## Background
We build horizontal feed axes for a large maker of CNC routers, which reopens our price every year. Each axis needs an AC servo motor with its matching drive and the two cables that join them, 3 m long. We want one kit that our fitters bolt on and connect without adapting anything.

## Goals
- 1.8 kW: 6 N m continuously at 3000 rpm, and 18 N m when accelerating.
- Shaft angle read to 0.05 degrees or finer.
- Settings and faults handled at the drive's front, without a computer.
- Live terminals out of reach of fingers, yet opened without tools.
- 20,000 kits a year at a factory cost of about 150 dollars, with room for yearly cuts.

## Constraints
- Motor mounting: 110 mm square flange, pilot 95 h7 x 5 mm, four M8 bolts on a 130 mm circle. Shaft 19 h6, reaching 55 mm from the flange face, with a 6 x 6 x 40 mm key.
- Belt pull and pulley weight together: 600 N across the shaft, 32.5 mm from the flange face. Bearings must last 15,000 hours of this at 3000 rpm.
- Room for the motor: 245 mm behind the flange face, and 190 mm above the shaft axis with cables plugged in.
- The motor works in dust and is hosed down: IP65.
- Room for the drive, without its plugs: 90 mm wide, 230 mm high, 170 mm deep. It screws to the cabinet's back plate with M6 screws driven from the front.
- Cabinet air reaches 40 °C and is not moved by a cabinet fan.
- Supply: 220 V AC, three phases. The machine's control cable ends in a 25-pin D-sub plug.
- The kit without its cables weighs no more than 9.5 kg, since one fitter handles it.
- The axes lie level, so nothing drops when power is cut.

The designer's answer:

## What the axis asks of the shaft
At 3000 rpm the shaft turns at 314 rad/s, so 6 N m is 1.88 kW. A smaller motor behind a 3:1 gear would have to turn at 9000 rpm, and would add backlash and another purchase. The motor drives the pulley directly.

The belt pull sets the bearings. Their middles lie 13 and 152 mm behind the flange face, and the pull acts 32.5 mm in front of it. The front bearing carries 600 x 184.5 / 139 = 796 N, the rear one 196 N. A 6204 with a rating of 12.7 kN lasts (12,700 / 796)³ = 4060 million turns, or about 22,500 hours. The 6203 behind, rated at 9.5 kN, lasts over ten times as long.

The shaft is C45. Its weak section is the 19 mm circlip groove beside the front bearing: 23 N m of bending gives 34 MPa. Even tripled for the notch, that is about 100 MPa, against roughly 250 MPa in reversed bending.

The level axes need no holding brake, so there is none.

## Torque inside a 110 mm frame
I choose permanent magnets, with eight poles and twelve slots, and one coil on each tooth. Coils that span several teeth would cross at the stack's ends and lengthen the motor. Coils on single teeth stand at most 5.6 mm above their insulators' discs.

The stator is 98 mm outside, 58 mm in the bore and 80 mm long. With 31 turns a coil, the winding gives 60 V per 1000 rpm, hence √3 x 60 / 104.7 = 1.0 N m per ampere. Rated torque takes 6 A. At 3000 rpm the motor induces 180 V of the 200 V that the drive can give.

Twelve slots and eight poles cog 24 times a turn, every 15 degrees. Two magnet rings staggered by half of that, 7.5 degrees, cancel most of it. Each ring has its own core, and the two cores are alike. Their poles lie 3.75 degrees beside the keyway, so the second core goes on the other way round. One pressing tool makes both.

## A light frame that grips a hot stator
The housing is extruded 6063. Its metal is 0.42 dm³, which weighs 1.1 kg. In cast iron it would weigh 3.0 kg and take the kit to 10.3 kg, over the limit. A die-cast housing would need 1.5 degrees of draft over 148 mm, nearly 4 mm a side. An extrusion has none, and its cooling grooves come free.

The flange, rear shield, encoder cover and pedestal carry hubs, ribs and ducts. At 20,000 a year these are die-cast A380, machined only at seats and holes.

The stator is shrunk in by 0.09 mm. Aluminium outgrows steel by about 11 millionths per kelvin, so the grip is gone after a rise of 0.09 / (98 x 0.000011) = 83 K. A 4 mm dowel then holds the stack: 18 N m puts 367 N on it, 29 MPa in shear.

The front bearing is fixed both ways by shoulders and circlips. The rear one slides against a wave washer, because housing and shaft grow differently.

A lip seal, two O-rings and flat gaskets close the motor. The pedestal's screws and the encoder socket's end in blind holes, so water that passes along them stops there. The dowel's hole, under the label, needs sealant.

## Angle, within the price
The price aim decides the encoder. An incremental unit of 2500 lines gives 10,000 edges a turn, or 0.036 degrees. An absolute encoder would spare the machine its homing run, but costs more and gains nothing else here. A leaf-spring tether lets the encoder follow the shaft, and its slots give 10 degrees each way to set the commutation.

## A drive 90 mm wide
The power board is 130 x 168 mm. Flat against the back plate it would be far too wide, so it stands on edge, parallel to the heat sink. The control board stands 26 mm beyond it, cut away round the 35 mm capacitors. A small display board faces forward with five digits and four keys.

The heat sink is also the chassis. A separate steel frame would add a piece and take up width.

Power module and rectifier lose an estimated 46 W. In still air I estimate 0.6 W/K for the whole drive: a rise of 77 K, or 117 °C in 40 °C air. The thermostat trips at 95 °C. Staying below that needs 46 / 55 = 0.84 W/K, so about 0.06 m² more fin at 4 W/m²K. The fins would be some 28 mm longer, and only 11 mm of width is left.

So a fan is needed. Mounted outside on the fins, its 10 mm and a finger guard of about 3 mm would fill the 90 mm and leave no gap for its air. I let it into the 6 mm base from inside. Air enters through six slots between the lower fins, rises behind the power board and leaves between the upper fins, which keep fingers out.

The cover is moulded PC-ABS, with slides for its vents and screw holes. The bracket is stamped steel and reaches 13 mm beyond the cover at each end, where its open slots take the M6 screws.

A smoked polycarbonate guard closes the terminal window and swings open by hand. The wires leave through a gap of 8.5 mm at its side.

## Current, braking and cables
A peak of 18 N m needs 18 A, with a crest of about 26 A. The module is rated at 30 A, and its shunts trip at about 34 A. Braking energy goes into the bus capacitors, then into an 80 W resistor on the heat sink.

Bearings, seals, encoder, sockets, fan and semiconductors are bought. Most are common sizes, which helps in the yearly price talks.

The power cable has four cores of 1.5 mm², so 4 A/mm² at rated current. Both motor plugs are elbows. The higher one, for power, stands about 168 mm above the axis. A straight plug of that length would end near 151 mm, and a 9 mm cable bent at six times its diameter would then pass 190 mm.

## Building and opening it
The stack is welded, insulated, needle-wound and varnished, then shrunk into the warm housing. The rotor, already in its front flange, enters from the front. Rear shield, lip seal and encoder follow. Direct current pulls the rotor to electrical zero while the encoder is set.

In the drive, fan and standoffs go onto the heat sink before the power board, whose semiconductors are screwed down through access holes. The control board plugs onto it, and the display connects as the cover slides home.

The encoder's lead has a spare loop, so its cover lifts off far enough to unplug it. The fan is harder to reach: cover, control board and power board must come off.

## Check against the brief
- **6 N m at 3000 rpm:** to be tested. Cold, it takes 191 V of the drive's 200 V, and 6 A in 1.0 mm wire is 7.6 A/mm², so the motor needs a heat run on a metal plate, with its voltage measured.
- **18 N m:** to be tested. Hot magnets may raise the crest to about 30 A, the module's rating. A larger module is needed unless its junctions prove cool enough.
- **Angle:** met, 0.036 degrees against 0.05.
- **Front operation:** five digits and four keys are there, but the firmware for settings and faults must still be written.
- **Covered terminals:** met. The widest gap is 8.5 mm, under the 12 mm of a test finger, and the guard opens by hand.
- **Motor mounting and shaft:** met, to the given sizes.
- **Bearing life:** met by calculation, about 22,500 hours against 15,000.
- **Motor room:** met, 219 of 245 mm long and about 168 of 190 mm above the axis, if the cables leave sideways.
- **IP65:** to be tested.
- **Drive room and fixing:** met with the terminal guard shut, 79.2 x 206 x 150 mm, with slots for M6. Open, the guard stands 21 mm in front of the cover, about 1 mm beyond the room, so the cabinet door must be open too.
- **40 °C air:** to be tested. I estimate 80 °C at the thermostat.
- **Supply and control plug:** met, with three mains terminals and a 25-pin socket.
- **Mass:** met by estimate, 8.4 of 9.5 kg.
- **Volume and cost:** not costed; every piece must be priced before release. The extrusions, the die castings, the shared rotor core and the incremental encoder serve them.

Weak spots remain. If the mains drops by 10 %, full torque at full speed is lost. Holding it takes about 28 turns a coil and a larger module; the buyer must say how low the mains falls. On a single phase I expect only about 750 W. Between the frame's M4 threads and the nearest cooling groove, 1.5 mm of metal is left. The resistor's heat is left out of the temperature estimate, so constant braking needs its own test. By that estimate, a mean of 17 W would already trip the thermostat; beyond that, the resistor must leave the heat sink.

design.py (build123d, millimetres) builds the pieces and their assembly, and ends with product, the parts list, where each made piece names the folder of its shop programs. Its other words: bodies: what moves as one, the first standing still; joins: how the copies of a body hold; joints: a tree, each at 0 in the pose drawn; after: joints that move first; holds_by: the pair that keeps a setting, or hand, or load; stops: copies that meet at the end of a range; cables: drawn only; order: each copy with the way it comes from, and how far; show: about six seconds of the product at work; stands: false if it is held, hung or bolted down; mounted: what a wall, door or bench holds; limbs: a latch, tab or flap that bends as part of its piece; yearly: how many are made in a year; spec: the ratings, loads, sizes and flows of such a product; drives: what moves each axis; tools: tool points with their payload. Part 1 of 3:

FILE: design.py
"""AC servo kit: motor 110ST-M06030 (1.8 kW, 6 N m, 3000 rpm), its 220 V drive and two extension cables."""

import math

from build123d import *


# ======== Motor. Z runs from the flange face to the rear, Y is up. ========
FRAME, FRAME_R, FLANGE_T = 110, 8, 12  # flange of a 110 servo motor
PILOT_D, PILOT_H, BOLT_CIRCLE, BOLT_D = 95, 5, 130, 9  # pilot h7, holes for M8
DISH_D, DISH_Z, BOSS_D, BOSS_Z = 87, -1, 60, -3.5
TIE_R, TIE_ANGLE, TIE_SEAT, TIE_DEPTH, TIE_DRILL = 56, 59, 4.5, 15, 17.5  # four M4 screws at each end of the housing
TIE_BORES, M3_CLEAR, M4_CLEAR = (10, 8), 3.4, 4.5  # counterbores in the flange and in the rear shield
HOUSING_W, HOUSING_END, LOBE, NOTCH = 109, 160, 36, 43
GROOVE_W, GROOVE_DEPTH, NOTCH_DEPTH = 2, 3, 1.5
SIDE_GROOVES = [7.5 + 4.1 * k for k in range(7)]
TOP_GROOVES, NOTCH_GROOVES = (23.5, 27.8, 32.1), (45.5, 49.5)
SHIELD_END, SHIELD_LOBE, SHIELD_NOTCH = 170, 37, 42.5
MOTOR_END, CAN_D, CAN_WALL, CAN_FOOT, CAN_FOOT_W = 219, 84, 3, 4, 90
CORNERS = ((1, 1), (-1, 1), (-1, -1), (1, -1))
CAN_EARS = [(sx * 38, sy * 30) for sx, sy in CORNERS]
CAN_FIN_TIP, CAN_FIN_END, CAN_FIN_X, CAN_FIN_Y = 43.5, 207, 30, (9.5, 15, 20.5)
DRAFT_OUT, DRAFT_IN = 1.5, 3  # die castings
SPIGOT_H, SPIGOT_ID, SPIGOT_PLAY = 5.5, 88, 0.06
CORD, CORD_GROOVE_W, CORD_GROOVE_DEPTH, CORD_AT = 1.5, 2.1, 1.15, 2.6  # O-rings
GASKET_T, GASKET_GAP = 1, 0.8
SEAL_D, SEAL_W, SEAL_Z, SEAL_GRIP = 40, 7, -3, 0.25  # lip seal DIN 3760 20 x 40 x 7
FRONT_BEARING, FRONT_Z, FRONT_HUB_END = (20, 28.6, 47, 14), 6, 24.5  # 6204: bore, inner ring, outside, width
REAR_BEARING, REAR_Z, REAR_HUB_END = (17, 24.4, 40, 12), 146, 144.5  # 6203
WAVE_H = 2.5  # fitted height of the wave washer
BORE_CLIP, SHAFT_CLIP, CLIP_PLAY = (49.5, 1.75), (19, 1.2), 0.1  # DIN 472 47 and DIN 471 20: groove, thickness
STATOR_D, STATOR_BORE, STACK_Z, STACK_L, SHEET = 98, 58, 38, 80, 0.5
FRONT_BORE, SHRINK = 97, 0.09  # the step behind the front bore stops the stator
DOWEL_D, DOWEL_L, DOWEL_Z, STACK_KEYWAY = 4, 6, 68, (4.1, 1.5)  # clocks the stator, and holds it when the hot housing has lost its grip
SLOTS, TOOTH_W, SLOT_R, TIP_X, SLOT_MOUTH = 12, 8, 44, 31, 2.8  # the winding needle is 2.3 wide
PEG_R, PEG_D, PEG_ANGLE, INSULATOR_T, LINER_T, WEDGE_T = 45.5, 2.5, 30, 2.5, 0.25, 0.5
PEG_PLAY, PEG_L, PEG_LEAD_IN = 0.4, 3, 0.4  # the play takes up the scatter of the insulator's shrinkage
COLLAR_H, COIL_STOP_H, LEAD_CAP_H, LEAD_CAP_T, LEAD_R = 10, 6, 8.5, 1.2, 39
WELD_NOTCH_D, WELD_NOTCH_ANGLE = 2.4, 60  # four notches behind teeth sink the seams of the stack
POLES, MAGNET_T, MAGNET_EDGE, MAGNET_ARC, STAGGER = 8, 3.5, 1.3, 41, 7.5
AIR_GAP, WRAP_T, RING_T, RING_HOLES_R = 0.5, 0.2, 4, 21
ROTOR_R = STATOR_BORE / 2 - AIR_GAP - WRAP_T
CORE_R = ROTOR_R - MAGNET_T
SHAFT_D, SHAFT_OUT, SHAFT_HOLE, CENTRE_D = 19, 55, (5, 20, 6, 16), 7.5  # output shaft h6, tapped M6 behind its centre
SHOULDER_Z = -PILOT_H - 2  # a pulley stops here, clear of the pilot
COLLAR_D, CORE_SEAT, CORE_GRIP, RING_PLAY, NECK_D = 28, 24, 0.035, 0.1, 22
STUB_D, STUB_SHOULDER, STUB_FLAT, SHAFT_END = 8, 10, (3.5, 6), 196  # the encoder's end; its flat: from the axis, long
KEY_W, KEY_L, KEY_FLOOR, KEY_Z, KEY_ANGLE, KEY_GRIP = 6, 40, 6, -32.5, -35, 0.03  # key DIN 6885 A 6 x 6 x 40 in a P9 keyway
CORE_KEY_L, CORE_KEY_FLOOR, CORE_KEYWAY = 70, 8.5, (6.05, 14.8)  # key DIN 6885 A 6 x 6 x 70; in the cores: wide, from the axis
ENCODER_D, ENCODER_SCREWS, HUB_Z, TETHER_T, TETHER_TRIM = 48, 30, 3, 0.3, 10  # hollow-shaft encoder on a 60 bolt circle
TETHER_SEAT_D, TETHER_SEAT_H = 26, 1  # the tether is fast to this boss of the encoder, and free to flex outside it
PEDESTAL_W, PEDESTAL_H, POWER_Z, SIGNAL_Z = 41, 25, 137, 197.5
SOCKET_PITCH, SOCKET_HOLE, SOCKET_W, SOCKET_T, SOCKET_D, SOCKET_H = 31, 26, 39, 2.5, 32, 23.5  # size 28 flange socket
PEDESTAL_ROOM, PEDESTAL_BAY, PEDESTAL_WELL, DUCT_ROOF = 36.5, 21, 34, 6.5  # bays and well leave the gasket a sealing land round each screw
PEDESTAL_BOSS_D = 5.4  # bare bosses reach through the gaskets: they earth the pedestal and set the squeeze
PEDESTAL_HOLE, DUCT_HOLE = (2.5, 6.5, 3, 5.7), (2.5, 5.3, 3, 4.5)  # blind, so that no water passes the gaskets: drill, its depth, tap, its depth
WASHER_T, SPRING_T, LUG_T = {3: 0.5, 4: 0.8}, 0.5, 0.8  # ISO 7089; DIN 137 as pressed flat
LEAD_HOLE_D, LEAD_HOLE_Z, EARTH_Z = 12, POWER_Z + 6, POWER_Z - 8.5
MOTOR_LABEL, MOTOR_LABEL_Z, FILM = (30, 40), 54, 0.2
TOP = HOUSING_W / 2
STACK_END = STACK_Z + STACK_L
STACK_MIDDLE = STACK_Z + STACK_L / 2
SHEETS = round(STACK_L / SHEET)
CAN_Z = SHIELD_END + GASKET_GAP
POWER_SOCKET_Y, SIGNAL_SOCKET_Y = TOP + PEDESTAL_H + 2 * GASKET_GAP, TOP + GASKET_GAP

# ======== Drive. X runs to the right, Y from the front to the wall, Z is up. ========
DRIVE_W, DRIVE_D, DRIVE_H, DRIVE_R = 68, 150, 180, 3
NOSE_H, NOSE_INSET, NOSE_R = 1.4, 0.7, 0.8  # the front stands on a step
WALL, FRONT_WALL, CORE_DRAFT, CHEEK = 1.8, 2.6, 0.5, 26.8  # the wall at the rear rim; the cheek is the short left wall
VENT_W, VENT_PITCH = 2, 6
TOP_VENTS, TOP_VENT_L, TOP_VENT_Y, TOP_VENT_ROWS = (33.8, 52.2), 16, 22, 19
SIDE_VENTS, SIDE_VENT_L, SIDE_VENT_Y, SIDE_VENT_ROWS = (33, 143), 34, 27, 20
COVER_SCREWS = ((12, 47), (15, 131))
PANEL_W, PANEL_H, PANEL_Z, PANEL_DEPTH = 61.5, 33.5, 155, 1.5
PANEL_BEVEL, PANEL_CHIN, PANEL_BOW = 1.1, 3, 0.6  # the bevel is broad under the panel, whose lower edge is bowed
DISPLAY_W, DISPLAY_H, DISPLAY_Z, DIGIT_PITCH = 39.5, 15, 157, 7.5
KEY_X, KEYS_Z, KEY_CAP, KEY_PLAY = [DRIVE_W / 2 + 10.2 * (k - 1.5) for k in range(4)], 143.8, (8.5, 5.8), 0.3
PANEL_BACK = PANEL_DEPTH + 2
PORT_W, PORT_DEPTH, PORT_WALL = 20, 6, 1.7
PORTS = ((7.3, 52), (53.5, 110.2), (111.7, 131.3))
DSUB_Y, DSUB_W, DSUB_T, DSUB_PITCH, DSUB_ROWS = 7, 12.55, 0.8, 2.77, 2.84  # IEC 60807-3
DSUBS = {25: (82.2, 47.04), 15: (30.5, 33.32)}  # pins: height of the middle, distance of the jack posts
BAY_W, BAY_Z, BAY_H, BAY_DEPTH = 26, 71, 80, 17  # window of the terminal strip
GUARD_AXIS, GUARD_T, GUARD_PEG, GUARD_OPEN, GUARD_H = (23.7, 2.5), 2, 3, 96, BAY_H - 0.6
GUARD_EDGE = 0.4 - GUARD_AXIS[0]  # its free edge, from the hinge
CATCH_X, CATCH_W, CATCH_L, CATCH_NOSE, CATCH_LIP = 5.5, 4, 14.5, 1.1, 13.5  # two spring legs hook the guard 0.9 behind lips of the window
STAY_X, STAY_W, STAY_L, STAY_NOSE = 4, 3, 9, 0.75  # two more, this far from the hinge, hold it open
LEG_T = {"catch": (1.4, 1), "stay": (1.1, 1)}  # at the root and at the tip
TERMINALS, TERMINAL_PITCH, TERMINAL_X, TERMINAL_Y = 8, 10, 15, 15
TERMINAL_Z = [BAY_Z + TERMINAL_PITCH * (k - (TERMINALS - 1) / 2) for k in range(TERMINALS)]
SIDE_LABEL, SIDE_LABEL_AT, TYPE_LABEL, TYPE_LABEL_AT = (79, 60), (71, 88.5), (29, 40), (130.5, 78)
SINK_Z, SINK_LEFT, SINK_OUT, SINK_IN, SINK_FRONT, SINK_LIP, EARTH_LIP = 2.6, -11, 9, 15, 27, 3, 4
FIN_Y, FIN_PITCH, FIN_TIPS = 36, 8.5, (-8.5,) * 6 + (-0.5,)  # the last fin is a short one
BACK_Y, BACK_T, BACK_END = 139.5, 4, 65.5  # the sink's rear wall
EARTH_X, EARTH_SCREWS = -5.5, (10, 20)
RESISTOR_AT, RESISTOR, RESISTOR_SCREWS, RESISTOR_EAR = (110, 93.5), (30, 73, 18.5), 86, 1.5
GROMMET_AT, GROMMET_D = (95, 35), 9  # behind the live part of the power board
BRACKET_X, BRACKET_W, BRACKET_OVER, BRACKET_T, BRACKET_BEND = 39, 44, 13, 1.5, 0.8
BRACKET_SLOTS, BRACKET_SLOT_W, BRACKET_SLOT_L, BRACKET_STEP_AT, BRACKET_SCREWS = 30.5, 6.5, 9, 87.8, 156
BRACKET_CHAMFER, BRACKET_CORNER = 2.5, 1.5
BRACKET_STEP = DRIVE_D - BACK_Y - BACK_T - BRACKET_T
RAIL_X = (9, 19)
FIN_GAPS = [FIN_Y + FIN_PITCH * (k + 0.5) for k in range(len(FIN_TIPS) - 1)]
FAN_AT, FAN_BORE, FAN_LEAD_IN, BREAK_OUT = (FIN_GAPS[3], 143), 40, 0.3, 0.5  # the fan sits in the base and blows out between the fins, which guard it
FAN_W, FAN_T, FAN_FLANGE, FAN_PITCH = 40, 10, 4, 32  # axial fan 40 x 40 x 10 with one flange
FAN_HOUSING_D, FAN_THROAT, FAN_HUB_D, FAN_BLADES = 39.5, 38, 20, 7
INLET_Z, INLET_W, INLET_L = 30, 5, 26  # a slot in the floor of each gap lets the air in under the power board

# Boards and what they carry; places are (depth, height) in the drive
PCB_T, SHEET_T, LOW_POST, HIGH_POST, BOARD_HOLE = 1.6, 0.25, 10, 26, 3.2
POWER_X = SINK_IN + SHEET_T + LOW_POST
CONTROL_X = POWER_X + PCB_T + HIGH_POST
PORT_X = CONTROL_X - 6.3  # the middle of a right-angle D-sub stands 6.3 off its board
HIGH_POSTS = [(FIN_GAPS[0], 11), (101, 11), (FIN_GAPS[0], 128), (92, 124)]  # the first earths the shells of the D-subs
POSTS = [*HIGH_POSTS, (101, 169)]
RESISTOR_PLUG_AT, LEAD_NOTCH_W = (117, 53), 8
LEAD_NOTCH = [(y, RESISTOR_PLUG_AT[1] + s * LEAD_NOTCH_W / 2) for y, s in ((138, -1), (125, -1), (125, 1), (138, 1))]  # the resistor's leads come up here
POWER_OUTLINE = [(8, 6), (138, 6), *LEAD_NOTCH, (138, 174), (26, 174), (26, 130), (8, 130)]
CONTROL_OUTLINE = [(7.9, 6), (106, 6), (106, 22), (97, 22), (97, 129), (48, 129), (48, 170), (21.5, 170), (21.5, 130), (7.9, 130)]
MODULE_SCREWS, MODULE_SCREW_ROW, MODULE_ROWS, MODULE_T = 39.3, 11.77, 25.23, 5.4  # SDIP-25L: its slots, their line and the power pins from the signal pins
MODULE_SIGNAL_PINS = (0, 2.35, 5.95, 8.3, 10.65, 14.25, 16.6, 20.2, 22.55, 24.9, 28.5, 30.85, 34.45, 36.8, 39.15, 41.5)
MODULE_POWER_PINS, MODULE_MIDDLE = (41.45, 36.75, 32.05, 27.35, 20.85, 14.35, 9.65, 4.95, 0.25), 20.85
MODULE_AT, BRIDGE_AT, CHOPPER_AT = (FIN_GAPS[1] + MODULE_SCREWS / 2, 58.5), (FIN_GAPS[2], 98.5), (85, 110)  # module and bridge lie behind the fins
THERMOSTAT_AT, THERMOSTAT_LEGS, THERMOSTAT_TAB, ACCESS_D = (100, 66), 17, 1.3, 6.5  # TO-220; a driver reaches each screw through the power board
BRIDGE_LEGS, BRIDGE_PITCH, CHOPPER_LEGS, CHOPPER_PITCH, CHOPPER_T = 17.25, 7.5, 19.85, 5.45, 5  # GUFP and TO-247
CAPACITOR_D, CAPACITOR_H, CAPACITORS = 35, 35, ((119.5, 78), (119.5, 115), (119.5, 152), (82, 152))
RELAY_AT, SUPPLIES = (70, 103), ((124, 26.5), (46, 154.5))
PIN_PITCH, PIN_W, SOCKET_L, STACK_AT = 2.54, 0.64, 8.5, (70, 12)  # the boards plug into each other
PANEL_Y, PANEL_BOARD, PANEL_SCREWS, PANEL_SCREW_Z = 11.6, (58, 35), 51, -4
PANEL_PLUG_AT, PANEL_SOCKET_Y = (CONTROL_X - PIN_PITCH - DRIVE_W / 2, 5), PANEL_Y + 2.8  # on the display board; the depth of the socket's face
FAN_PLUG_AT, FAN_PLUG, FAN_PLUG_PITCH = (30.5, 140), (5.75, 7.4, 9.8), 2.5  # JST XH, on the control board

MOTOR = Location(Plane(origin=(0, 0, FRAME / 2), x_dir=(-1, 0, 0), z_dir=(0, 1, 0)))
ROTOR = MOTOR * Rot(0, 0, KEY_ANGLE)
DRIVE = Pos(-114, -103, BRACKET_OVER) * Rot(0, 0, 30)
HANK = Pos(-195, 400, 0) * Rot(0, 0, 33)
PLUG_D, PLUG_L, PLUG_TAIL, HOOD_L, HOOD_T, FORK_L, FORK_D = 38, 62, 36, 42, 15.5, 22, 6
POWER_PLUG, SIGNAL_PLUG = HANK * Pos(15, -15, PLUG_D / 2) * Rot(0, 0, 18), HANK * Pos(5, 190, PLUG_D / 2) * Rot(0, 0, 50)
HOOD = HANK * Pos(-110, -140, HOOD_T / 2) * Rot(0, 0, 30)
POWER_CABLE_D, CORE_D, MARKER_L, SHRINK_SLEEVE_L = 9, 2.6, 8, 24
JACKET_END = HANK * Pos(-70, -2, 36) * Rot(0, 0, 16) * Rot(0, -9, 0)  # the jacket lies along +X
FORKS = [HANK * Pos(-156 + 2 * k, -24 - 11 * k, FORK_D / 2) * Rot(0, 0, 10 + 8 * k) for k in range(4)]

LOW = (Align.CENTER, Align.CENTER, Align.MIN)
HIGH = (Align.CENTER, Align.CENTER, Align.MAX)


def polar(r, angle):
    return r * math.cos(math.radians(angle)), r * math.sin(math.radians(angle))


def lean(depth, angle):
    return depth * math.tan(math.radians(angle))


def turned(point, angle):
    v = Vector(*point).rotate(Axis.Z, angle)
    return v.X, v.Y


def outline(points, plane=Plane.XY, radius=0):
    """A closed polygon on a plane, with its corners rounded if a radius is given."""
    with BuildSketch(plane) as sketch:
        Polygon(*points, align=None)
        if radius:
            fillet(sketch.vertices(), radius)
    return sketch.sketch


def section(points):
    """Half a section of a round piece, as (radius, z)."""
    return outline(points, Plane.XZ)


def pad(plane, at, width, height, radius=0):
    """A rectangle about a point of a plane."""
    x, y, w, h = *at, width / 2, height / 2
    return outline([(x - w, y - h), (x + w, y - h), (x + w, y + h), (x - w, y + h)], plane, radius)


def discs(plane, places, d):
    with BuildSketch(plane) as sketch:
        with Locations(*places):
            Circle(d / 2)
    return sketch.sketch


def drilled(places, d, depth, tap, tap_depth):
    """Drills and taps blind holes along -Z of each place; a thread stands at its major diameter."""
    with BuildPart(mode=Mode.PRIVATE) as hole:
        revolve(section([(0, 0), (tap / 2, 0), (tap / 2, -tap_depth), (d / 2, -tap_depth), (d / 2, -depth), (0, -depth - lean(d / 2, 20))]), Axis.Z)
    with Locations(*places):
        add(hole.part, mode=Mode.SUBTRACT)


def through(places, d, depth):
    """Cuts plain holes along -Z of each place."""
    with Locations(*places):
        Cylinder(d / 2, depth, align=HIGH, mode=Mode.SUBTRACT)


def pads(plane, places, width, height):
    with BuildSketch(plane) as sketch:
        with Locations(*places):
            Rectangle(width, height)
    return sketch.sketch


def spokes(plane, count, r0, r1, width, angle=0):
    with BuildSketch(plane) as sketch:
        with PolarLocations((r0 + r1) / 2, count, angle):
            Rectangle(r1 - r0, width)
    return sketch.sketch


TIES = [polar(TIE_R, TIE_ANGLE + 90 * k) for k in range(4)]
BOLTS = [polar(BOLT_CIRCLE / 2, 45 + 90 * k) for k in range(4)]
SOCKET_SCREWS = [(sx * SOCKET_PITCH / 2, sy * SOCKET_PITCH / 2) for sx, sy in CORNERS]
FORWARD, UPWARD = Rot(180, 0, 0), Rot(-90, 0, 0)  # turn a piece's +Z to the motor's front and top
FACING, LEFTWARD = Rot(90, 0, 0), Rot(0, -90, 0)  # turn a piece's +Z to the drive's front and left


def on_top(z, y=TOP):
    return Pos(0, y, z) * UPWARD


def beside_sink(x, at=(0, 0)):
    """A plane parallel to the heat sink: X is depth, Y is height and Z points to the drive's right."""
    return Location(Plane(origin=(x, *at), x_dir=(0, 1, 0), z_dir=(1, 0, 0)))


# ======== Motor: frame ========
def spigot(d, z, way):
    """Outline of a spigot with its O-ring groove and lead-in, from the shoulder at z."""
    r, floor = (d - SPIGOT_PLAY) / 2, d / 2 - CORD_GROOVE_DEPTH
    a, b = CORD_AT - CORD_GROOVE_W / 2, CORD_AT + CORD_GROOVE_W / 2
    return [(x, z + way * h) for x, h in ((r, 0), (r, a), (floor, a), (floor, b), (r, b), (r, SPIGOT_H - 0.5), (r - 0.5, SPIGOT_H))]


FLANGE_BORE = [(SEAL_D / 2 + 0.5, BOSS_Z), (SEAL_D / 2, SEAL_Z), (SEAL_D / 2, SEAL_Z + SEAL_W), (18.5, SEAL_Z + SEAL_W), (18.5, FRONT_Z - 0.7), (21, FRONT_Z - 0.7),
               (21, FRONT_Z), (FRONT_BEARING[2] / 2, FRONT_Z), (FRONT_BEARING[2] / 2, FRONT_HUB_END - 0.5), (FRONT_BEARING[2] / 2 + 0.5, FRONT_HUB_END)]
CLIP_Z = FRONT_Z + FRONT_BEARING[3]
FLANGE_WEB, FRONT_HUB_R, SHIELD_WEB, REAR_HUB_R = 2, 27, SHIELD_END - 4, 23.5
REAR_FLOOR = REAR_Z + REAR_BEARING[3] + WAVE_H
SHIELD_BORE = [(REAR_BEARING[2] / 2 + 0.5, REAR_HUB_END), (REAR_BEARING[2] / 2, REAR_HUB_END + 0.5), (REAR_BEARING[2] / 2, REAR_FLOOR), (16.5, REAR_FLOOR)]
REGISTER_D, REGISTER_H = CAN_D - 2 * CAN_WALL - 0.4, 3
EAR_HOLE, ENCODER_HOLE = (3.3, 7.8, 4, 6.5), (2.5, 7.3, 3, 6)  # drill, its depth, tap, its depth
TETHER_SCREWS = [(s * ENCODER_SCREWS, 0) for s in (1, -1)]


def channel(shape, z, way, depth, inside, ribs):
    """Cores pockets between a die casting's rim and its spigot; ribs are (angle, width). Slivers stay solid."""
    face = Plane.XY.offset(z)
    pockets = shape - discs(face, [(0, 0)], 2 * inside) - [spokes(face, 1, inside - 5, FRAME, width, angle) for angle, width in ribs]
    for pocket in pockets.faces().filter_by(lambda f: f.area > 40):
        extrude(pocket.fillet_2d(0.9, pocket.vertices()), way * depth, taper=DRAFT_IN, mode=Mode.SUBTRACT)


RIM, CHANNEL_PLAY = 2.4, 0.8


def make_front_flange():
    nose = FLANGE_T + SPIGOT_H
    with BuildPart() as part:
        extrude(pad(Plane.XY.offset(FLANGE_T), (0, 0), FRAME, FRAME, FRAME_R), -FLANGE_T, taper=DRAFT_OUT)
        revolve(section([(0, 0), (PILOT_D / 2, 0), (PILOT_D / 2, 0.5 - PILOT_H), (PILOT_D / 2 - 0.5, -PILOT_H), (DISH_D / 2, -PILOT_H), (DISH_D / 2 - 1, DISH_Z),
                         (BOSS_D / 2 + 0.7, DISH_Z), (BOSS_D / 2, BOSS_Z), (0, BOSS_Z)]), Axis.Z)
        revolve(section([(0, FLANGE_T), *spigot(FRONT_BORE, FLANGE_T, 1), (FRONT_HUB_R, nose), (FRONT_HUB_R, FRONT_HUB_END), (0, FRONT_HUB_END)]), Axis.Z)
        # Cored back, with the bearing hub and its ribs
        rim, hub = SPIGOT_ID / 2 - lean(nose - FLANGE_WEB, DRAFT_IN), FRONT_HUB_R + lean(FRONT_HUB_END - FLANGE_WEB, DRAFT_IN)
        revolve(section([(FRONT_HUB_R, FRONT_HUB_END), (FRONT_HUB_R, nose - 1), (hub, nose - 1), (hub, FRONT_HUB_END)]), Axis.Z)
        revolve(section([(FRONT_HUB_R, FRONT_HUB_END), (hub, FLANGE_WEB + 0.6), (hub + 0.6, FLANGE_WEB), (rim - 0.6, FLANGE_WEB), (rim, FLANGE_WEB + 0.6),
                         (SPIGOT_ID / 2, nose), (SPIGOT_ID / 2, FRONT_HUB_END)]), Axis.Z, mode=Mode.SUBTRACT)
        extrude(spokes(Plane.XY.offset(FLANGE_WEB - 0.5), 8, FRONT_HUB_R - 1, SPIGOT_ID / 2 + 1, 2.8, 22.5), 9, taper=DRAFT_IN)
        with BuildSketch(Plane.XY.offset(FLANGE_T), mode=Mode.PRIVATE) as inside_rim:
            Rectangle(FRAME - 2 * RIM, FRAME - 2 * RIM)
            with Locations(*[(sx * FRAME / 2, sy * FRAME / 2) for sx, sy in CORNERS]):
                Circle(20.5, mode=Mode.SUBTRACT)
        channel(inside_rim.sketch, FLANGE_T, -1, 7, FRONT_BORE / 2 + CHANNEL_PLAY, [(TIE_ANGLE + 90 * k, 9) for k in range(4)])
        revolve(section([(0, BOSS_Z), *FLANGE_BORE, (0, FRONT_HUB_END)]), Axis.Z, mode=Mode.SUBTRACT)
        with Locations((0, 0, CLIP_Z)):
            Cylinder(BORE_CLIP[0] / 2, BORE_CLIP[1] + CLIP_PLAY, align=LOW, mode=Mode.SUBTRACT)
        with Locations(*[Pos(*p) * FORWARD for p in BOLTS]):
            CounterSinkHole(BOLT_D / 2, BOLT_D / 2 + 0.5, counter_sink_angle=90)
        with Locations(*[Pos(*p) * FORWARD for p in TIES]):
            CounterBoreHole(M4_CLEAR / 2, TIE_BORES[0] / 2, TIE_SEAT)
    return part.part


def housing_outline():
    """The extruded section: a grooved square whose corners are notched for the mounting bolts."""
    def grooves(places, depth):
        return [p for c in places for p in ((c - GROOVE_W / 2, 0), (c - GROOVE_W / 2 + 0.3, depth), (c + GROOVE_W / 2 - 0.3, depth), (c + GROOVE_W / 2, 0))]

    def eighth(places):
        return ([(TOP - d, s) for s, d in grooves(places, GROOVE_DEPTH)] + [(TOP, LOBE - 0.6), (TOP - 0.6, LOBE)]
                + [(s, LOBE - d) for s, d in grooves(NOTCH_GROOVES, NOTCH_DEPTH)[::-1]] + [(NOTCH, LOBE)])

    quarter = eighth(SIDE_GROOVES) + [(y, x) for x, y in eighth(TOP_GROOVES)[::-1]]
    half = quarter + [(-x, y) for x, y in quarter[::-1]]
    return half + [(-x, -y) for x, y in half]


HOUSING_BORE = [(STATOR_D / 2 + 0.5, HOUSING_END), (STATOR_D / 2, HOUSING_END - 1), (STATOR_D / 2, STACK_Z), (FRONT_BORE / 2, STACK_Z),
                (FRONT_BORE / 2, FLANGE_T + 1), (FRONT_BORE / 2 + 0.5, FLANGE_T)]


def make_housing():
    with BuildPart() as part:
        extrude(outline(housing_outline(), Plane.XY.offset(FLANGE_T)), HOUSING_END - FLANGE_T)
        revolve(section([(0, HOUSING_END), *HOUSING_BORE, (0, FLANGE_T)]), Axis.Z, mode=Mode.SUBTRACT)
        ends = [Pos(*p, FLANGE_T) * FORWARD for p in TIES] + [Pos(*p, HOUSING_END) for p in TIES]
        drilled(ends, 3.3, TIE_DRILL, 4, TIE_DEPTH)
        # Under the pedestal: its screws, the way for the phase leads and the earth screw
        drilled([on_top(POWER_Z) * Pos(*p) for p in SOCKET_SCREWS], *PEDESTAL_HOLE)
        through([on_top(LEAD_HOLE_Z)], LEAD_HOLE_D, 12)
        through([on_top(EARTH_Z)], 4, 12)
        # Under the label: the reamed hole for the stator's dowel
        through([on_top(DOWEL_Z)], DOWEL_D, 12)
    return part.part


def shield_outline(inset=0):
    side, lobe, notch = FRAME / 2 - inset, SHIELD_LOBE - inset, SHIELD_NOTCH - inset / 2
    quarter = [(side, lobe), (notch, lobe), (lobe, notch), (lobe, side)]
    return [turned(p, 90 * k) for k in range(4) for p in quarter]


def make_rear_shield():
    nose = HOUSING_END - SPIGOT_H
    with BuildPart() as part:
        extrude(outline(shield_outline(), Plane.XY.offset(HOUSING_END), 2), SHIELD_END - HOUSING_END, taper=DRAFT_OUT)
        # Spigot, cored front, bearing hub and ribs
        rim, hub = SPIGOT_ID / 2 - lean(SHIELD_WEB - nose, DRAFT_IN), REAR_HUB_R + lean(SHIELD_WEB - REAR_HUB_END, DRAFT_IN)
        revolve(section([(0, HOUSING_END), *spigot(STATOR_D, HOUSING_END, -1), (hub, nose), (hub, REAR_HUB_END), (0, REAR_HUB_END)]), Axis.Z)
        revolve(section([(REAR_HUB_R, REAR_HUB_END), (hub, SHIELD_WEB - 1), (hub + 1, SHIELD_WEB), (rim - 1, SHIELD_WEB), (rim, SHIELD_WEB - 1),
                         (SPIGOT_ID / 2, nose), (SPIGOT_ID / 2, REAR_HUB_END)]), Axis.Z, mode=Mode.SUBTRACT)
        extrude(spokes(Plane.XY.offset(SHIELD_WEB + 0.5), 8, REAR_HUB_R - 1, SPIGOT_ID / 2 + 1, 3.2, 22.5), -6, taper=DRAFT_IN)
        ears = [(math.degrees(math.atan2(y, x)), 5) for x, y in CAN_EARS]
        channel(outline(shield_outline(RIM), Plane.XY.offset(HOUSING_END)), HOUSING_END, 1, 5, STATOR_D / 2 + CHANNEL_PLAY, [(TIE_ANGLE + 90 * k, 7.5) for k in range(4)] + ears)
        # Bosses for the encoder's screws, and the register for its cover
        extrude(discs(Plane.XY.offset(SHIELD_WEB + 0.5), TETHER_SCREWS, 7.4), -6, taper=DRAFT_IN)
        r, top = REGISTER_D / 2, SHIELD_END + REGISTER_H
        revolve(section([(r - 3, SHIELD_END), (r, SHIELD_END), (r, top - 0.5), (r - 0.5, top), (r - 3, top)]), Axis.Z)
        revolve(section([(0, REAR_HUB_END), *SHIELD_BORE, (16, SHIELD_WEB), (6, SHIELD_WEB), (6.3, SHIELD_END), (0, SHIELD_END)]), Axis.Z, mode=Mode.SUBTRACT)
        with Locations(*[(*p, SHIELD_END) for p in TIES]):
            CounterBoreHole(M4_CLEAR / 2, TIE_BORES[1] / 2, TIE_SEAT)
        drilled([Pos(*p, SHIELD_END) for p in CAN_EARS], *EAR_HOLE)
        drilled([Pos(*p, SHIELD_END) for p in TETHER_SCREWS], *ENCODER_HOLE)
    return part.part


def can_foot(plane):
    """The shapes of the encoder cover's foot: a ring with two flats, four ears and the mouth of the socket's duct."""
    return [discs(plane, [(0, 0)], CAN_D + 5), pad(plane, (0, 0), CAN_FOOT_W, 2 * CAN_FIN_Y[-1] + 4, 1), discs(plane, CAN_EARS, 11), pad(plane, (0, TOP / 2), PEDESTAL_W + 5, TOP)]


def can_room(plane):
    with BuildSketch(plane) as sketch:
        Circle(CAN_D / 2 - CAN_WALL)
        RectangleRounded(PEDESTAL_W - 2 * CAN_WALL + 1, TOP - 5, 2, align=(Align.CENTER, Align.MIN))
    return sketch.sketch


DUCT_W, DUCT_END = PEDESTAL_W + 1.2, SIGNAL_Z + PEDESTAL_W / 2


def can_shell(hollow=True):
    """The encoder cover without its holes."""
    foot, length = Plane.XY.offset(CAN_Z), MOTOR_END - CAN_Z
    with BuildPart() as part:
        extrude(discs(foot, [(0, 0)], CAN_D), length, taper=1)
        fillet(part.edges().sort_by(Axis.Z)[-1], 3)
        extrude(pad(foot, (0, TOP / 2 + 10), DUCT_W, TOP + 1, 1.5), DUCT_END - CAN_Z, taper=1)
        with Locations((0, TOP, CAN_Z)):
            Box(2 * PEDESTAL_W, 20, length, align=(Align.CENTER, Align.MIN, Align.MIN), mode=Mode.SUBTRACT)
        for shape in can_foot(foot):
            extrude(shape, CAN_FOOT, taper=DRAFT_OUT)
        extrude(pads(foot, [(sx * CAN_FIN_X, sy * (CAN_FIN_TIP - 9)) for sx, sy in CORNERS], 3, 19), CAN_FIN_END - CAN_Z, taper=1)
        extrude(pads(foot, [(sx * (CAN_FIN_X - 3), sy * CAN_FIN_X) for sx, sy in CORNERS], 7, 6.6), CAN_FIN_END - CAN_Z, taper=1)
        extrude(pads(foot, [(sx * (CAN_FIN_TIP - 5), sy * y) for sx, sy in CORNERS for y in CAN_FIN_Y], 11, 3), CAN_FIN_END - CAN_Z, taper=1)
        if hollow:
            # Room for the encoder, and the duct up to the socket
            extrude(discs(foot, [(0, 0)], CAN_D - 2 * CAN_WALL), length - CAN_WALL, taper=1.5, mode=Mode.SUBTRACT)
            extrude(pad(foot, (0, TOP - DUCT_ROOF - 14), PEDESTAL_W - 2 * CAN_WALL + 1, 28, 2), DUCT_END - CAN_WALL + 0.5 - CAN_Z, taper=1.5, mode=Mode.SUBTRACT)
    return part.part


def socket_core():
    with BuildPart() as part:
        extrude(discs(Plane(on_top(SIGNAL_Z)), [(0, 0)], SOCKET_HOLE + 0.5), -DUCT_ROOF - 2, taper=DRAFT_IN)
    return part.part


def make_encoder_cover():
    with BuildPart() as part:
        add(can_shell())
        through([Pos(*p, CAN_Z + CAN_FOOT) for p in CAN_EARS], M4_CLEAR, CAN_FOOT)
        add(socket_core(), mode=Mode.SUBTRACT)
        drilled([on_top(SIGNAL_Z) * Pos(*p) for p in SOCKET_SCREWS], *DUCT_HOLE)
    return part.part


def make_cover_gasket():
    with BuildPart() as part:
        for shape in can_foot(Plane.XY):
            extrude(shape, GASKET_T)
        extrude(can_room(Plane.XY), GASKET_T, mode=Mode.SUBTRACT)
        extrude(discs(Plane.XY, CAN_EARS, M4_CLEAR), GASKET_T, mode=Mode.SUBTRACT)
    return part.part


def make_pedestal():
    with BuildPart() as part:
        extrude(pad(Plane.XY, (0, 0), PEDESTAL_W + 0.5, PEDESTAL_W + 0.5, 2.5), PEDESTAL_H, taper=1)
        # Hollow from below, round a boss for each screw
        for size in ((PEDESTAL_ROOM, PEDESTAL_BAY), (PEDESTAL_BAY, PEDESTAL_ROOM)):
            extrude(pad(Plane.XY, (0, 0), *size, 2), PEDESTAL_H - CAN_WALL, taper=1.5, mode=Mode.SUBTRACT)
        extrude(discs(Plane.XY, [(0, 0)], PEDESTAL_WELL), PEDESTAL_H - CAN_WALL, taper=2, mode=Mode.SUBTRACT)
        extrude(discs(Plane.XY.offset(PEDESTAL_H - CAN_WALL), [(0, 0)], SOCKET_HOLE + 0.5), CAN_WALL, taper=DRAFT_IN, mode=Mode.SUBTRACT)
        for z, way in ((0, -1), (PEDESTAL_H, 1)):
            extrude(discs(Plane.XY.offset(z), SOCKET_SCREWS, PEDESTAL_BOSS_D), way * GASKET_GAP, taper=DRAFT_IN)
        through([Pos(*p, PEDESTAL_H + GASKET_GAP) for p in SOCKET_SCREWS], M3_CLEAR, PEDESTAL_H + 2 * GASKET_GAP)
    return part.part


def make_socket_gasket():
    with BuildPart() as part:
        with BuildSketch():
            RectangleRounded(PEDESTAL_W, PEDESTAL_W, 2.5)
            Circle(SOCKET_HOLE / 2, mode=Mode.SUBTRACT)
            with Locations(*SOCKET_SCREWS):
                Circle(PEDESTAL_BOSS_D / 2 + 0.2, mode=Mode.SUBTRACT)
        extrude(amount=GASKET_T)
    return part.part


def make_label(size):
    with BuildPart() as part:
        extrude(pad(Plane.XY, (0, 0), *size, 1.5), FILM)
    return part.part


def make_motor_label():
    return make_label(MOTOR_LABEL)


# ======== Motor: stator ========
def slot_side(inset=0):
    """One flank of a slot that lies about +X: where it leaves the tooth's tip and where it meets the yoke."""
    y = TOOTH_W / 2 + inset
    return [turned(p, -180 / SLOTS) for p in ((TIP_X, y), (math.sqrt((SLOT_R - inset) ** 2 - y * y), y))]


SLOT_LIP = [(STATOR_BORE / 2 - 1, -SLOT_MOUTH / 2), (STATOR_BORE / 2 + 1.3, -SLOT_MOUTH / 2)]


def slots():
    side = SLOT_LIP + slot_side()
    other = [(x, -y) for x, y in side]
    with BuildSketch() as one:
        with BuildLine():
            Polyline(*side[::-1], *other)
            ThreePointArc(other[-1], (SLOT_R, 0), side[-1])
        make_face()
    with BuildSketch() as sketch:
        with PolarLocations(0, SLOTS, 180 / SLOTS):
            add(one.sketch)
    return sketch.sketch


PEGS = [polar(PEG_R, PEG_ANGLE + 90 * k) for k in range(4)]
WELD_NOTCHES = [polar(STATOR_D / 2, WELD_NOTCH_ANGLE + 90 * k) for k in range(4)]
STACK_KEYWAY_R, INSULATOR_R = STATOR_D / 2 - STACK_KEYWAY[1], PEG_R + 2


def make_lamination():
    with BuildPart() as part:
        with BuildSketch():
            Circle((STATOR_D + SHRINK) / 2)
            Circle(STATOR_BORE / 2, mode=Mode.SUBTRACT)
            with Locations(*PEGS):
                Circle(PEG_D / 2, mode=Mode.SUBTRACT)
            with Locations(*WELD_NOTCHES):
                Circle(WELD_NOTCH_D / 2, mode=Mode.SUBTRACT)
            with Locations((0, STATOR_D / 2)):
                Rectangle(STACK_KEYWAY[0], 2 * STACK_KEYWAY[1], mode=Mode.SUBTRACT)
        extrude(amount=SHEET)
        extrude(slots(), SHEET, dir=(0, 0, 1), mode=Mode.SUBTRACT)
    return part.part


def make_end_insulator():
    face, rim = Plane.XY.offset(INSULATOR_T), INSULATOR_R
    with BuildPart() as part:
        Cylinder(rim, INSULATOR_T, align=LOW)
        Cylinder(STATOR_BORE / 2 + 0.3, INSULATOR_T, align=LOW, mode=Mode.SUBTRACT)
        extrude(slots(), INSULATOR_T, dir=(0, 0, 1), mode=Mode.SUBTRACT)
        revolve(section([(rim - 1.8, INSULATOR_T), (rim, INSULATOR_T), (rim - 0.15, COLLAR_H), (rim - 1.65, COLLAR_H)]), Axis.Z)
        extrude(spokes(face, SLOTS, TIP_X - 1.5, TIP_X, TOOTH_W), COIL_STOP_H, taper=1)
        with Locations(*PEGS):
            Cylinder((PEG_D - PEG_PLAY) / 2, PEG_L, align=HIGH)
        chamfer(part.edges().group_by(Axis.Z)[0], PEG_LEAD_IN)
    return part.part


def flipped(points):
    return [(x, -y) for x, y in points[::-1]]


def liner_flank():
    """The outer and the inner face of a liner, each from the slot's mouth to the yoke."""
    lip, (tip, root) = SLOT_LIP[1], slot_side()
    return [lip, tip, root], [(lip[0] + LINER_T, lip[1]), (tip[0] + 0.8 * LINER_T, tip[1] + 0.8 * LINER_T), slot_side(LINER_T)[1]]


def make_slot_liner():
    """It lines yoke and flanks, and is turned in under the tips of the teeth as far as the slot's mouth."""
    outer, inner = liner_flank()
    with BuildPart() as part:
        with BuildSketch():
            with BuildLine():
                Polyline(*outer[::-1], *inner)
                ThreePointArc(inner[-1], (SLOT_R - LINER_T, 0), *flipped(inner[-1:]))
                Polyline(*flipped(outer[::-1] + inner))
                ThreePointArc(*flipped(outer[-1:]), (SLOT_R, 0), outer[-1])
            make_face()
        extrude(amount=STACK_L / 2 + INSULATOR_T, both=True)
    return part.part


def make_slot_wedge():
    """Its head shuts the mouth on the liner's lips, and its web parts the two phases in the slot."""
    lip, tip, _ = liner_flank()[1]
    x, y = [(a + b) / 2 for a, b in zip(lip, tip)]
    half = [lip, (x, y), (x + WEDGE_T, y), (x + WEDGE_T, -WEDGE_T / 2), (SLOT_R - 2 * LINER_T, -WEDGE_T / 2)]
    with BuildPart() as part:
        extrude(outline(half + flipped(half)), STACK_L / 2 + INSULATOR_T + 2, both=True)
    return part.part


def coil_build(x):
    """How thick a coil is at x along its tooth; it leaves the needle a lane as wide as the slot's mouth."""
    return lean(x, 180 / SLOTS) - SLOT_MOUTH / 2 / math.cos(math.pi / SLOTS) - TOOTH_W / 2 - LINER_T


def make_coil():
    """31 turns of 1.0 wire round one tooth: 60 V at 1000 rpm, 1 N m an ampere."""
    wide, long = TOOTH_W + 2 * LINER_T, STACK_L + 2 * INSULATOR_T
    layers = [(x, coil_build(x)) for x in (TIP_X + 0.3, SLOT_R - 1.7)]
    with BuildPart() as part:
        loft([pad(Plane.YZ.offset(x), (0, 0), wide + 2 * t, long + 2 * t, t + 0.5) for x, t in layers])
        extrude(pad(Plane.YZ, (0, 0), wide, long), SLOT_R, mode=Mode.SUBTRACT)
    return part.part


LEAD_ANGLES = [90 + 360 / SLOTS * k for k in (-1, 0, 1)]
LEAD_CAP_R, GATE_FLAT = INSULATOR_R - 1.75, 0.8


def lead_cap_outline(inset=0):
    """A round with one flat, on which the gate's stub stands clear of the insulator's collar."""
    with BuildSketch() as sketch:
        Circle(LEAD_CAP_R - inset)
        with Locations((LEAD_CAP_R - inset, 0)):
            Rectangle(2 * GATE_FLAT, LEAD_CAP_R, mode=Mode.SUBTRACT)
    return sketch.sketch


def make_lead_cap():
    """It stands on the rear insulator's coil stops, shuts the jumpers in, and holds each phase lead off the rotor in a hole of its own."""
    a, t, h = TIP_X - 1.4, LEAD_CAP_T, LEAD_CAP_H
    draft = lean(h, 1)
    with BuildPart() as part:
        extrude(lead_cap_outline(), h, taper=1)
        extrude(lead_cap_outline(t), h - t, taper=1, mode=Mode.SUBTRACT)
        revolve(section([(0, 0), (a + t, 0), (a + t + draft, h - t), (0, h - t)]), Axis.Z)
        revolve(section([(0, 0), (a, 0), (a + draft, h), (0, h)]), Axis.Z, mode=Mode.SUBTRACT)
        through([Pos(*polar(LEAD_R, angle), h) for angle in LEAD_ANGLES], 3, t)
    return part.part


def make_dowel():
    r = DOWEL_D / 2
    with BuildPart() as part:
        revolve(section([(0, 0), (r - 0.4, 0), (r, 0.4), (r, DOWEL_L - 0.4), (r - 0.4, DOWEL_L), (0, DOWEL_L)]), Axis.Z)
    return part.part


# ======== Motor: rotor ========
CLIP_GROOVE = (FRONT_Z - SHAFT_CLIP[1] - CLIP_PLAY, FRONT_Z)
SEAT_Z, SEAT_END, JOURNAL_END = STACK_Z - RING_T, STACK_END + RING_T + 1, REAR_Z + REAR_BEARING[3] + 0.5
FRONT_JOURNAL, REAR_JOURNAL = FRONT_BEARING[0] + 0.01, REAR_BEARING[0] + 0.01  # k5
# Diameters from the tip to the rear, each with where it starts and ends
SHAFT_STEPS = [(SHAFT_D, -SHAFT_OUT, SHOULDER_Z), (FRONT_JOURNAL, SHOULDER_Z, CLIP_Z), (COLLAR_D, CLIP_Z, SEAT_Z), (CORE_SEAT + CORE_GRIP, SEAT_Z, SEAT_END),
               (NECK_D, SEAT_END, REAR_Z), (REAR_JOURNAL, REAR_Z, JOURNAL_END), (STUB_SHOULDER, JOURNAL_END, SHIELD_END + HUB_Z), (STUB_D, SHIELD_END + HUB_Z, SHAFT_END)]
KEYWAYS = [(KEY_FLOOR, KEY_Z, KEY_L), (CORE_KEY_FLOOR, STACK_MIDDLE, CORE_KEY_L)]  # floor, middle, length


def shaft_profile(steps=SHAFT_STEPS):
    """(radius, z) from the tip to the rear; every step has a lead-in on the side away from the collar, and the two that stop a hub only a broken edge."""
    points = []
    for k, (d, z0, z1) in enumerate(steps):
        r, c = d / 2, {0: 1, 1: 0.15, 6: 0.15}.get(k, 0.4)
        points += [(r - c, z0), (r, z0 + c)] if k <= 2 else [(r, z0)]
        points += [(r, z1 - c), (r - c, z1)] if k >= 2 else [(r, z1)]
    return points

def make_shaft():
    with BuildPart() as part:
        revolve(section([(0, -SHAFT_OUT), *shaft_profile(), (0, SHAFT_END)]), Axis.Z)
        revolve(section([(SHAFT_CLIP[0] / 2, CLIP_GROOVE[0]), (COLLAR_D, CLIP_GROOVE[0]), (COLLAR_D, CLIP_GROOVE[1]), (SHAFT_CLIP[0] / 2, CLIP_GROOVE[1])]), Axis.Z, mode=Mode.SUBTRACT)
        # Both keyways and the encoder's flat lie in one line, so the poles and the commutation tracks do too
        for floor, z, length in KEYWAYS:
            with BuildSketch(Plane.YZ.offset(floor)):
                with Locations((0, z)):
                    SlotOverall(length, KEY_W - KEY_GRIP, rotation=90)
            extrude(amount=KEY_W, mode=Mode.SUBTRACT)
        extrude(pad(Plane.YZ.offset(STUB_FLAT[0]), (0, SHAFT_END), STUB_D, 2 * STUB_FLAT[1]), STUB_D, mode=Mode.SUBTRACT)
        drilled([Pos(0, 0, -SHAFT_OUT) * FORWARD], *SHAFT_HOLE)
        with Locations((0, 0, -SHAFT_OUT)):
            Cone(CENTRE_D / 2, 0, lean(CENTRE_D / 2, 60), align=LOW, mode=Mode.SUBTRACT)
    return part.part


def make_key(length=KEY_L):
    with BuildPart() as part:
        with BuildSketch():
            SlotOverall(length, KEY_W)
        extrude(amount=KEY_W)
        through([Pos(length / 2 - 7, 0, KEY_W)], 3, KEY_W)
    return part.part


def core_outline():
    """A round with a low rib between each two magnets; the poles lie half the stagger beside the keyway."""
    with BuildSketch() as sketch:
        Circle(CORE_R)
        with PolarLocations(CORE_R, POLES, 180 / POLES - STAGGER / 2):
            Rectangle(1.6, 1.6)
    return sketch.sketch


def core_keyway():
    return pad(Plane.XY, (CORE_KEYWAY[1] / 2, 0), CORE_KEYWAY[1], CORE_KEYWAY[0], 0.3)


def seat_bore(d, length):
    return [(d / 2 + 0.5, 0), (d / 2, 0.5), (d / 2, length)]


CORE_MARK = (19, 3, 0.4)  # a dimple in the face that looks outward: from the axis, across, deep


def core_mark():
    with BuildPart() as part:
        extrude(discs(Plane.XY, [(CORE_MARK[0], 0)], CORE_MARK[1]), CORE_MARK[2], taper=30)
    return part.part


def make_rotor_core():
    # The second core goes on the key the other way round, which staggers the two
    r, length = CORE_SEAT / 2, STACK_L / 2
    with BuildPart() as part:
        extrude(core_outline(), length)
        revolve(section([(0, 0), *seat_bore(CORE_SEAT, length - 0.5), (r + 0.5, length), (0, length)]), Axis.Z, mode=Mode.SUBTRACT)
        extrude(core_keyway(), length, dir=(0, 0, 1), mode=Mode.SUBTRACT)
        add(core_mark(), mode=Mode.SUBTRACT)
    return part.part


def make_magnet():
    # Crowned, for a smooth torque
    half, edge = MAGNET_ARC / 2, CORE_R + MAGNET_EDGE
    with BuildPart() as part:
        with BuildSketch():
            with BuildLine():
                ThreePointArc(polar(CORE_R, -half), (CORE_R, 0), polar(CORE_R, half))
                Line(polar(CORE_R, half), polar(edge, half))
                ThreePointArc(polar(edge, half), (ROTOR_R, 0), polar(edge, -half))
                Line(polar(edge, -half), polar(CORE_R, -half))
            make_face()
        extrude(amount=STACK_L / 2, dir=(0, 0, 1))
    return part.part


RING_HOLES, RING_HOLE_D = [polar(RING_HOLES_R, 30 * k) for k in range(12)], 5


def make_balance_ring():
    # It slips over the seat and is bonded; its holes take the balancing putty
    with BuildPart() as part:
        revolve(section([*seat_bore(CORE_SEAT + RING_PLAY, RING_T), (ROTOR_R, RING_T), (ROTOR_R, 0)]), Axis.Z)
        through([Pos(*p, RING_T) for p in RING_HOLES], RING_HOLE_D, RING_T)
    return part.part


def make_ring(inside, outside, height):
    with BuildPart() as part:
        Cylinder(outside / 2, height, align=LOW)
        Cylinder(inside / 2, height, align=LOW, mode=Mode.SUBTRACT)
    return part.part


def make_magnet_wrap():
    return make_ring(2 * ROTOR_R, 2 * (ROTOR_R + WRAP_T), STACK_L + 2 * RING_T)


# ======== Motor: bought parts ========
def balls(bearing):
    """The radius of a bearing's ball circle, and of a ball."""
    bore, _, outside, _ = bearing
    return (bore + outside) / 4, 0.15 * (outside - bore)


def make_inner_ring(bearing):
    bore, inner, _, width = bearing
    with BuildPart() as part:
        add(make_ring(bore, inner, width))
        chamfer(part.edges().filter_by(GeomType.CIRCLE).group_by(SortBy.RADIUS)[0], 0.6)
        with Locations((0, 0, width / 2)):
            Torus(balls(bearing)[0], balls(bearing)[1] + 0.03, mode=Mode.SUBTRACT)
    return part.part


def make_outer_ring(bearing):
    """With its shields, which stand back from the faces."""
    _, inner, outside, width = bearing
    a, b, c = inner / 2 + 0.05, outside / 2 - 4.2, outside / 2
    with BuildPart() as part:
        revolve(section([(a, 0.3), (b, 0.3), (b, 0), (c, 0), (c, width), (b, width), (b, width - 0.3), (a, width - 0.3), (a, width - 1), (b, width - 1), (b, 1), (a, 1)]), Axis.Z)
        chamfer(part.edges().filter_by(GeomType.CIRCLE).group_by(SortBy.RADIUS)[-1], 0.6)
        with Locations((0, 0, width / 2)):
            Torus(*balls(bearing))
    return part.part


def make_circlip(inside, outside, thickness, lug_r):
    with BuildPart() as part:
        with BuildSketch():
            Circle(outside / 2)
            Circle(inside / 2, mode=Mode.SUBTRACT)
            with Locations(polar(lug_r, 15), polar(lug_r, -15)):
                Circle(2.1)
                Circle(1, mode=Mode.SUBTRACT)
            Rectangle(outside, 2, align=(Align.MIN, Align.CENTER), mode=Mode.SUBTRACT)
        extrude(amount=thickness)
    return part.part


def make_wave_washer():
    """Three waves of 0.5 strip, pressed from 3.5 to the fitted height with about 60 N."""
    inside, outside, strip = 33.5, REAR_BEARING[2] - 0.5, 0.5
    with BuildPart() as part:
        for k in range(12):
            rise = [(WAVE_H - strip) * ((k + j) // 2 % 2) for j in (0, 1)]
            ends = [Plane.XZ.rotated((0, 0, 30 * (k + j))) for j in (0, 1)]
            loft([pad(plane, ((inside + outside) / 4, z + strip / 2), (outside - inside) / 2, strip) for plane, z in zip(ends, rise)])
    return part.part


def make_lip_seal():
    r, lip = (SEAL_D + SEAL_GRIP) / 2, FRONT_BEARING[0] / 2
    with BuildPart() as part:
        revolve(section([(r, 0.4), (r, SEAL_W), (r - 1.8, SEAL_W), (r - 1.8, 2.2), (lip + 3, 2.2), (lip + 2.4, 5.5), (lip + 0.6, 5.8), (lip, 4.6), (lip + 1, 2),
                         (lip + 0.2, 0.3), (lip + 1.2, 0), (lip + 3.4, 0), (lip + 3.8, 0.7), (r - 1.8, 0.7), (r - 1.4, 0), (r - 0.4, 0)]), Axis.Z)
    return part.part


def make_o_ring(bore):
    """As sold; its groove stretches it by 0.7 % and the bore squeezes it by 23 %."""
    with BuildPart() as part:
        Torus((bore - CORD) / 2, CORD / 2)
    return part.part


ENCODER_Z, ENCODER_BOARD_Z, HUB_D, HUB_SCREW_Z, HUB_END = HUB_Z + 1, 18, 16, 23.5, SHAFT_END - SHIELD_END
HUB_SCREWS = [Pos(0, 0, HUB_SCREW_Z) * Rot(0, 0, angle) * Rot(0, 90, 0) * Pos(0, 0, tip) for angle, tip in ((0, STUB_FLAT[0]), (90, STUB_D / 2))]


def make_encoder_base():
    r, bore, seat, floor = ENCODER_D / 2, HUB_D / 2 + 0.03, TETHER_SEAT_D / 2, ENCODER_Z + TETHER_SEAT_H
    with BuildPart() as part:
        revolve(section([(bore, ENCODER_Z), (seat, ENCODER_Z), (seat, floor), (r, floor), (r, ENCODER_BOARD_Z), (r - 3, ENCODER_BOARD_Z), (r - 3, 14), (bore, 14)]), Axis.Z)
    return part.part


def make_encoder_tether():
    """A leaf spring that is stiff about the axis only; its slots trim the commutation angle."""
    t, z, knee, end = TETHER_T, ENCODER_Z, ENCODER_D / 2 + 1.5, ENCODER_SCREWS + 4.5
    half = [(knee, z), (knee, t), (end, t), (end, 0), (knee - t, 0), (knee - t, z - t)]
    with BuildPart() as part:
        extrude(section(half + [(-x, h) for x, h in half[::-1]]), 14, both=True)
        with BuildSketch():
            Circle(end)
            Circle(HUB_D / 2 + 3, mode=Mode.SUBTRACT)
            for angle in (0, 180):
                SlotArc(Edge.make_circle(ENCODER_SCREWS, start_angle=angle - TETHER_TRIM, end_angle=angle + TETHER_TRIM), 3.2, mode=Mode.SUBTRACT)
        extrude(amount=z, mode=Mode.INTERSECT)
    return part.part


def make_encoder_board():
    with BuildPart() as part:
        add(make_ring(HUB_D + 2, ENCODER_D - 2, PCB_T))
        with Locations((0, -15, PCB_T)):
            Box(14, 5, 1.5, align=LOW)
        with Locations((0, 17, PCB_T)):
            Box(16, 4, 4, align=LOW)
    return part.part


def make_encoder_disc():
    """On its hollow shaft, which stops on the stub's shoulder."""
    a, b = STUB_D / 2, HUB_D / 2
    with BuildPart() as part:
        revolve(section([(a, HUB_Z), (b, HUB_Z), (b, 15), (20, 15), (20, 16), (b, 16), (b, HUB_END), (a, HUB_END)]), Axis.Z)
        through([place * Pos(0, 0, b - 2) for place in HUB_SCREWS], 3, b)
    return part.part


POWER_PINS = [polar(7, 45 + 90 * k) for k in range(4)]
SIGNAL_PINS = [polar(8.5, 36 * k) for k in range(10)] + [polar(3.8, 18 + 72 * k) for k in range(5)]


def make_socket(pins, pin_d):
    r = SOCKET_D / 2
    thread = [p for k in range(3) for p in ((r - 0.8, 4 + 1.5 * k), (r, 4.75 + 1.5 * k))]
    with BuildPart() as part:
        extrude(pad(Plane.XY, (0, 0), SOCKET_W, SOCKET_W, 3), SOCKET_T)
        revolve(section([(0, -6), (12, -6), (12, 1), (r - 0.8, 1), *thread, (r, SOCKET_H), (13.5, SOCKET_H), (13.5, 8), (0, 8)]), Axis.Z)
        with Locations(*[(*p, -10) for p in pins]):
            Cylinder(pin_d / 2, 29, align=LOW)
        through([Pos(*p, SOCKET_T) for p in SOCKET_SCREWS], 3.2, SOCKET_T)
    return part.part


def make_dust_cap():
    """Pushed over the socket; it has a pull tab on one side and its strap on the other."""
    r, top, edge = SOCKET_D / 2, SOCKET_H + 2, PEDESTAL_W / 2
    with BuildPart() as part:
        revolve(section([(r - 0.4, 9), (r + 2.3, 9), (r + 2.3, SOCKET_H), (r + 4, SOCKET_H), (r + 4, top - 0.5), (r + 3.5, top), (15, top), (14.5, top - 0.4),
                         (0, top - 0.4), (0, SOCKET_H), (r - 0.4, SOCKET_H)]), Axis.Z)
        extrude(outline([(-r, -8), (-r, 8), (-r - 11, 3), (-r - 11, -3)], Plane.XY.offset(SOCKET_H), 2), 2, dir=(0, 0, 1))
        with BuildSketch(Plane.XZ):
            with BuildLine():
                Polyline((r + 3, SOCKET_H), (r + 3, top), (edge + 0.5, top))
                ThreePointArc((edge + 0.5, top), (edge + 7, 15), (edge + 0.5, -0.4))
                Line((edge + 0.5, -0.4), (edge + 0.5, 1.8))
                ThreePointArc((edge + 0.5, 1.8), (edge + 5.4, 15), (r + 3, SOCKET_H))
            make_face()
        extrude(amount=3, both=True)
    return part.part


def make_lead_bush():
    """Pushed in from the housing's bore, it keeps the phase leads off the hole's edges"""
    r, wall = LEAD_HOLE_D / 2, TOP - STATOR_D / 2
    with BuildPart() as part:
        revolve(section([(r - 1, 0), (r + 0.15, 0), (r + 0.15, -wall - 0.6), (r + 1, -wall - 0.6), (r + 1, -wall - 1.6), (r - 0.5, -wall - 1.6), (r - 1, -wall - 1)]), Axis.Z)
    return part.part


def make_earth_lug():
    with BuildPart() as part:
        with BuildSketch():
            Circle(4)
            Rectangle(4, 9, align=(Align.CENTER, Align.MAX))
            Circle(2.15, mode=Mode.SUBTRACT)
        extrude(amount=LUG_T)
        with Locations((0, -7.5, 0)):
            Cylinder(1.9, 6, align=LOW)
    return part.part


def shank(d, length):
    return [(0, -length), (0.39 * d, -length), (d / 2, 0.12 * d - length), (d / 2, 0)]


def make_cap_screw(d, length):
    with BuildPart() as part:
        revolve(section([*shank(d, length), (0.875 * d, 0), (0.875 * d, 0.9 * d), (0.79 * d, d), (0, d)]), Axis.Z)
        with BuildSketch(Plane.XY.offset(d)):
            RegularPolygon(0.375 * d, 6, major_radius=False)
        extrude(amount=-0.55 * d, mode=Mode.SUBTRACT)
    return part.part


def cross_recess(d, z):
    for size in ((d, 0.22 * d), (0.22 * d, d)):
        extrude(pad(Plane.XY.offset(z), (0, 0), *size), -0.4 * d, taper=8, mode=Mode.SUBTRACT)


def make_pan_screw(d, length):
    r, h = {2.9: (2.75, 2.4), 3: (2.8, 2.4), 4: (4, 3.1)}[d]
    with BuildPart() as part:
        revolve(section([*shank(d, length), (r, 0), (r, h), (0, h)]), Axis.Z)
        fillet(part.edges().sort_by(Axis.Z)[-1], 0.55 * h)
        cross_recess(d, h)
    return part.part


def make_countersunk_screw(d, length):
    with BuildPart() as part:
        revolve(section([*shank(d, length)[:-1], (d / 2, -0.62 * d), (1.12 * d, 0), (0, 0)]), Axis.Z)
        cross_recess(d, 0)
    return part.part


def make_set_screw(d, length):
    with BuildPart() as part:
        revolve(section([*shank(d, length), (0, 0)]), Axis.Z)
        with BuildSketch():
            RegularPolygon(d / 4, 6, major_radius=False)
        extrude(amount=-d / 2, mode=Mode.SUBTRACT)
    return part.part


def make_post(length, flats=5, d=3, stud=6):
    """A hexagon post with a stud below and a tapped hole above."""
    with BuildPart() as part:
        with BuildSketch():
            RegularPolygon(flats / 2, 6, major_radius=False)
        extrude(amount=length)
        Cylinder(d / 2, stud, align=HIGH)
        through([Pos(0, 0, length)], d, min(7, length - 1))
    return part.part
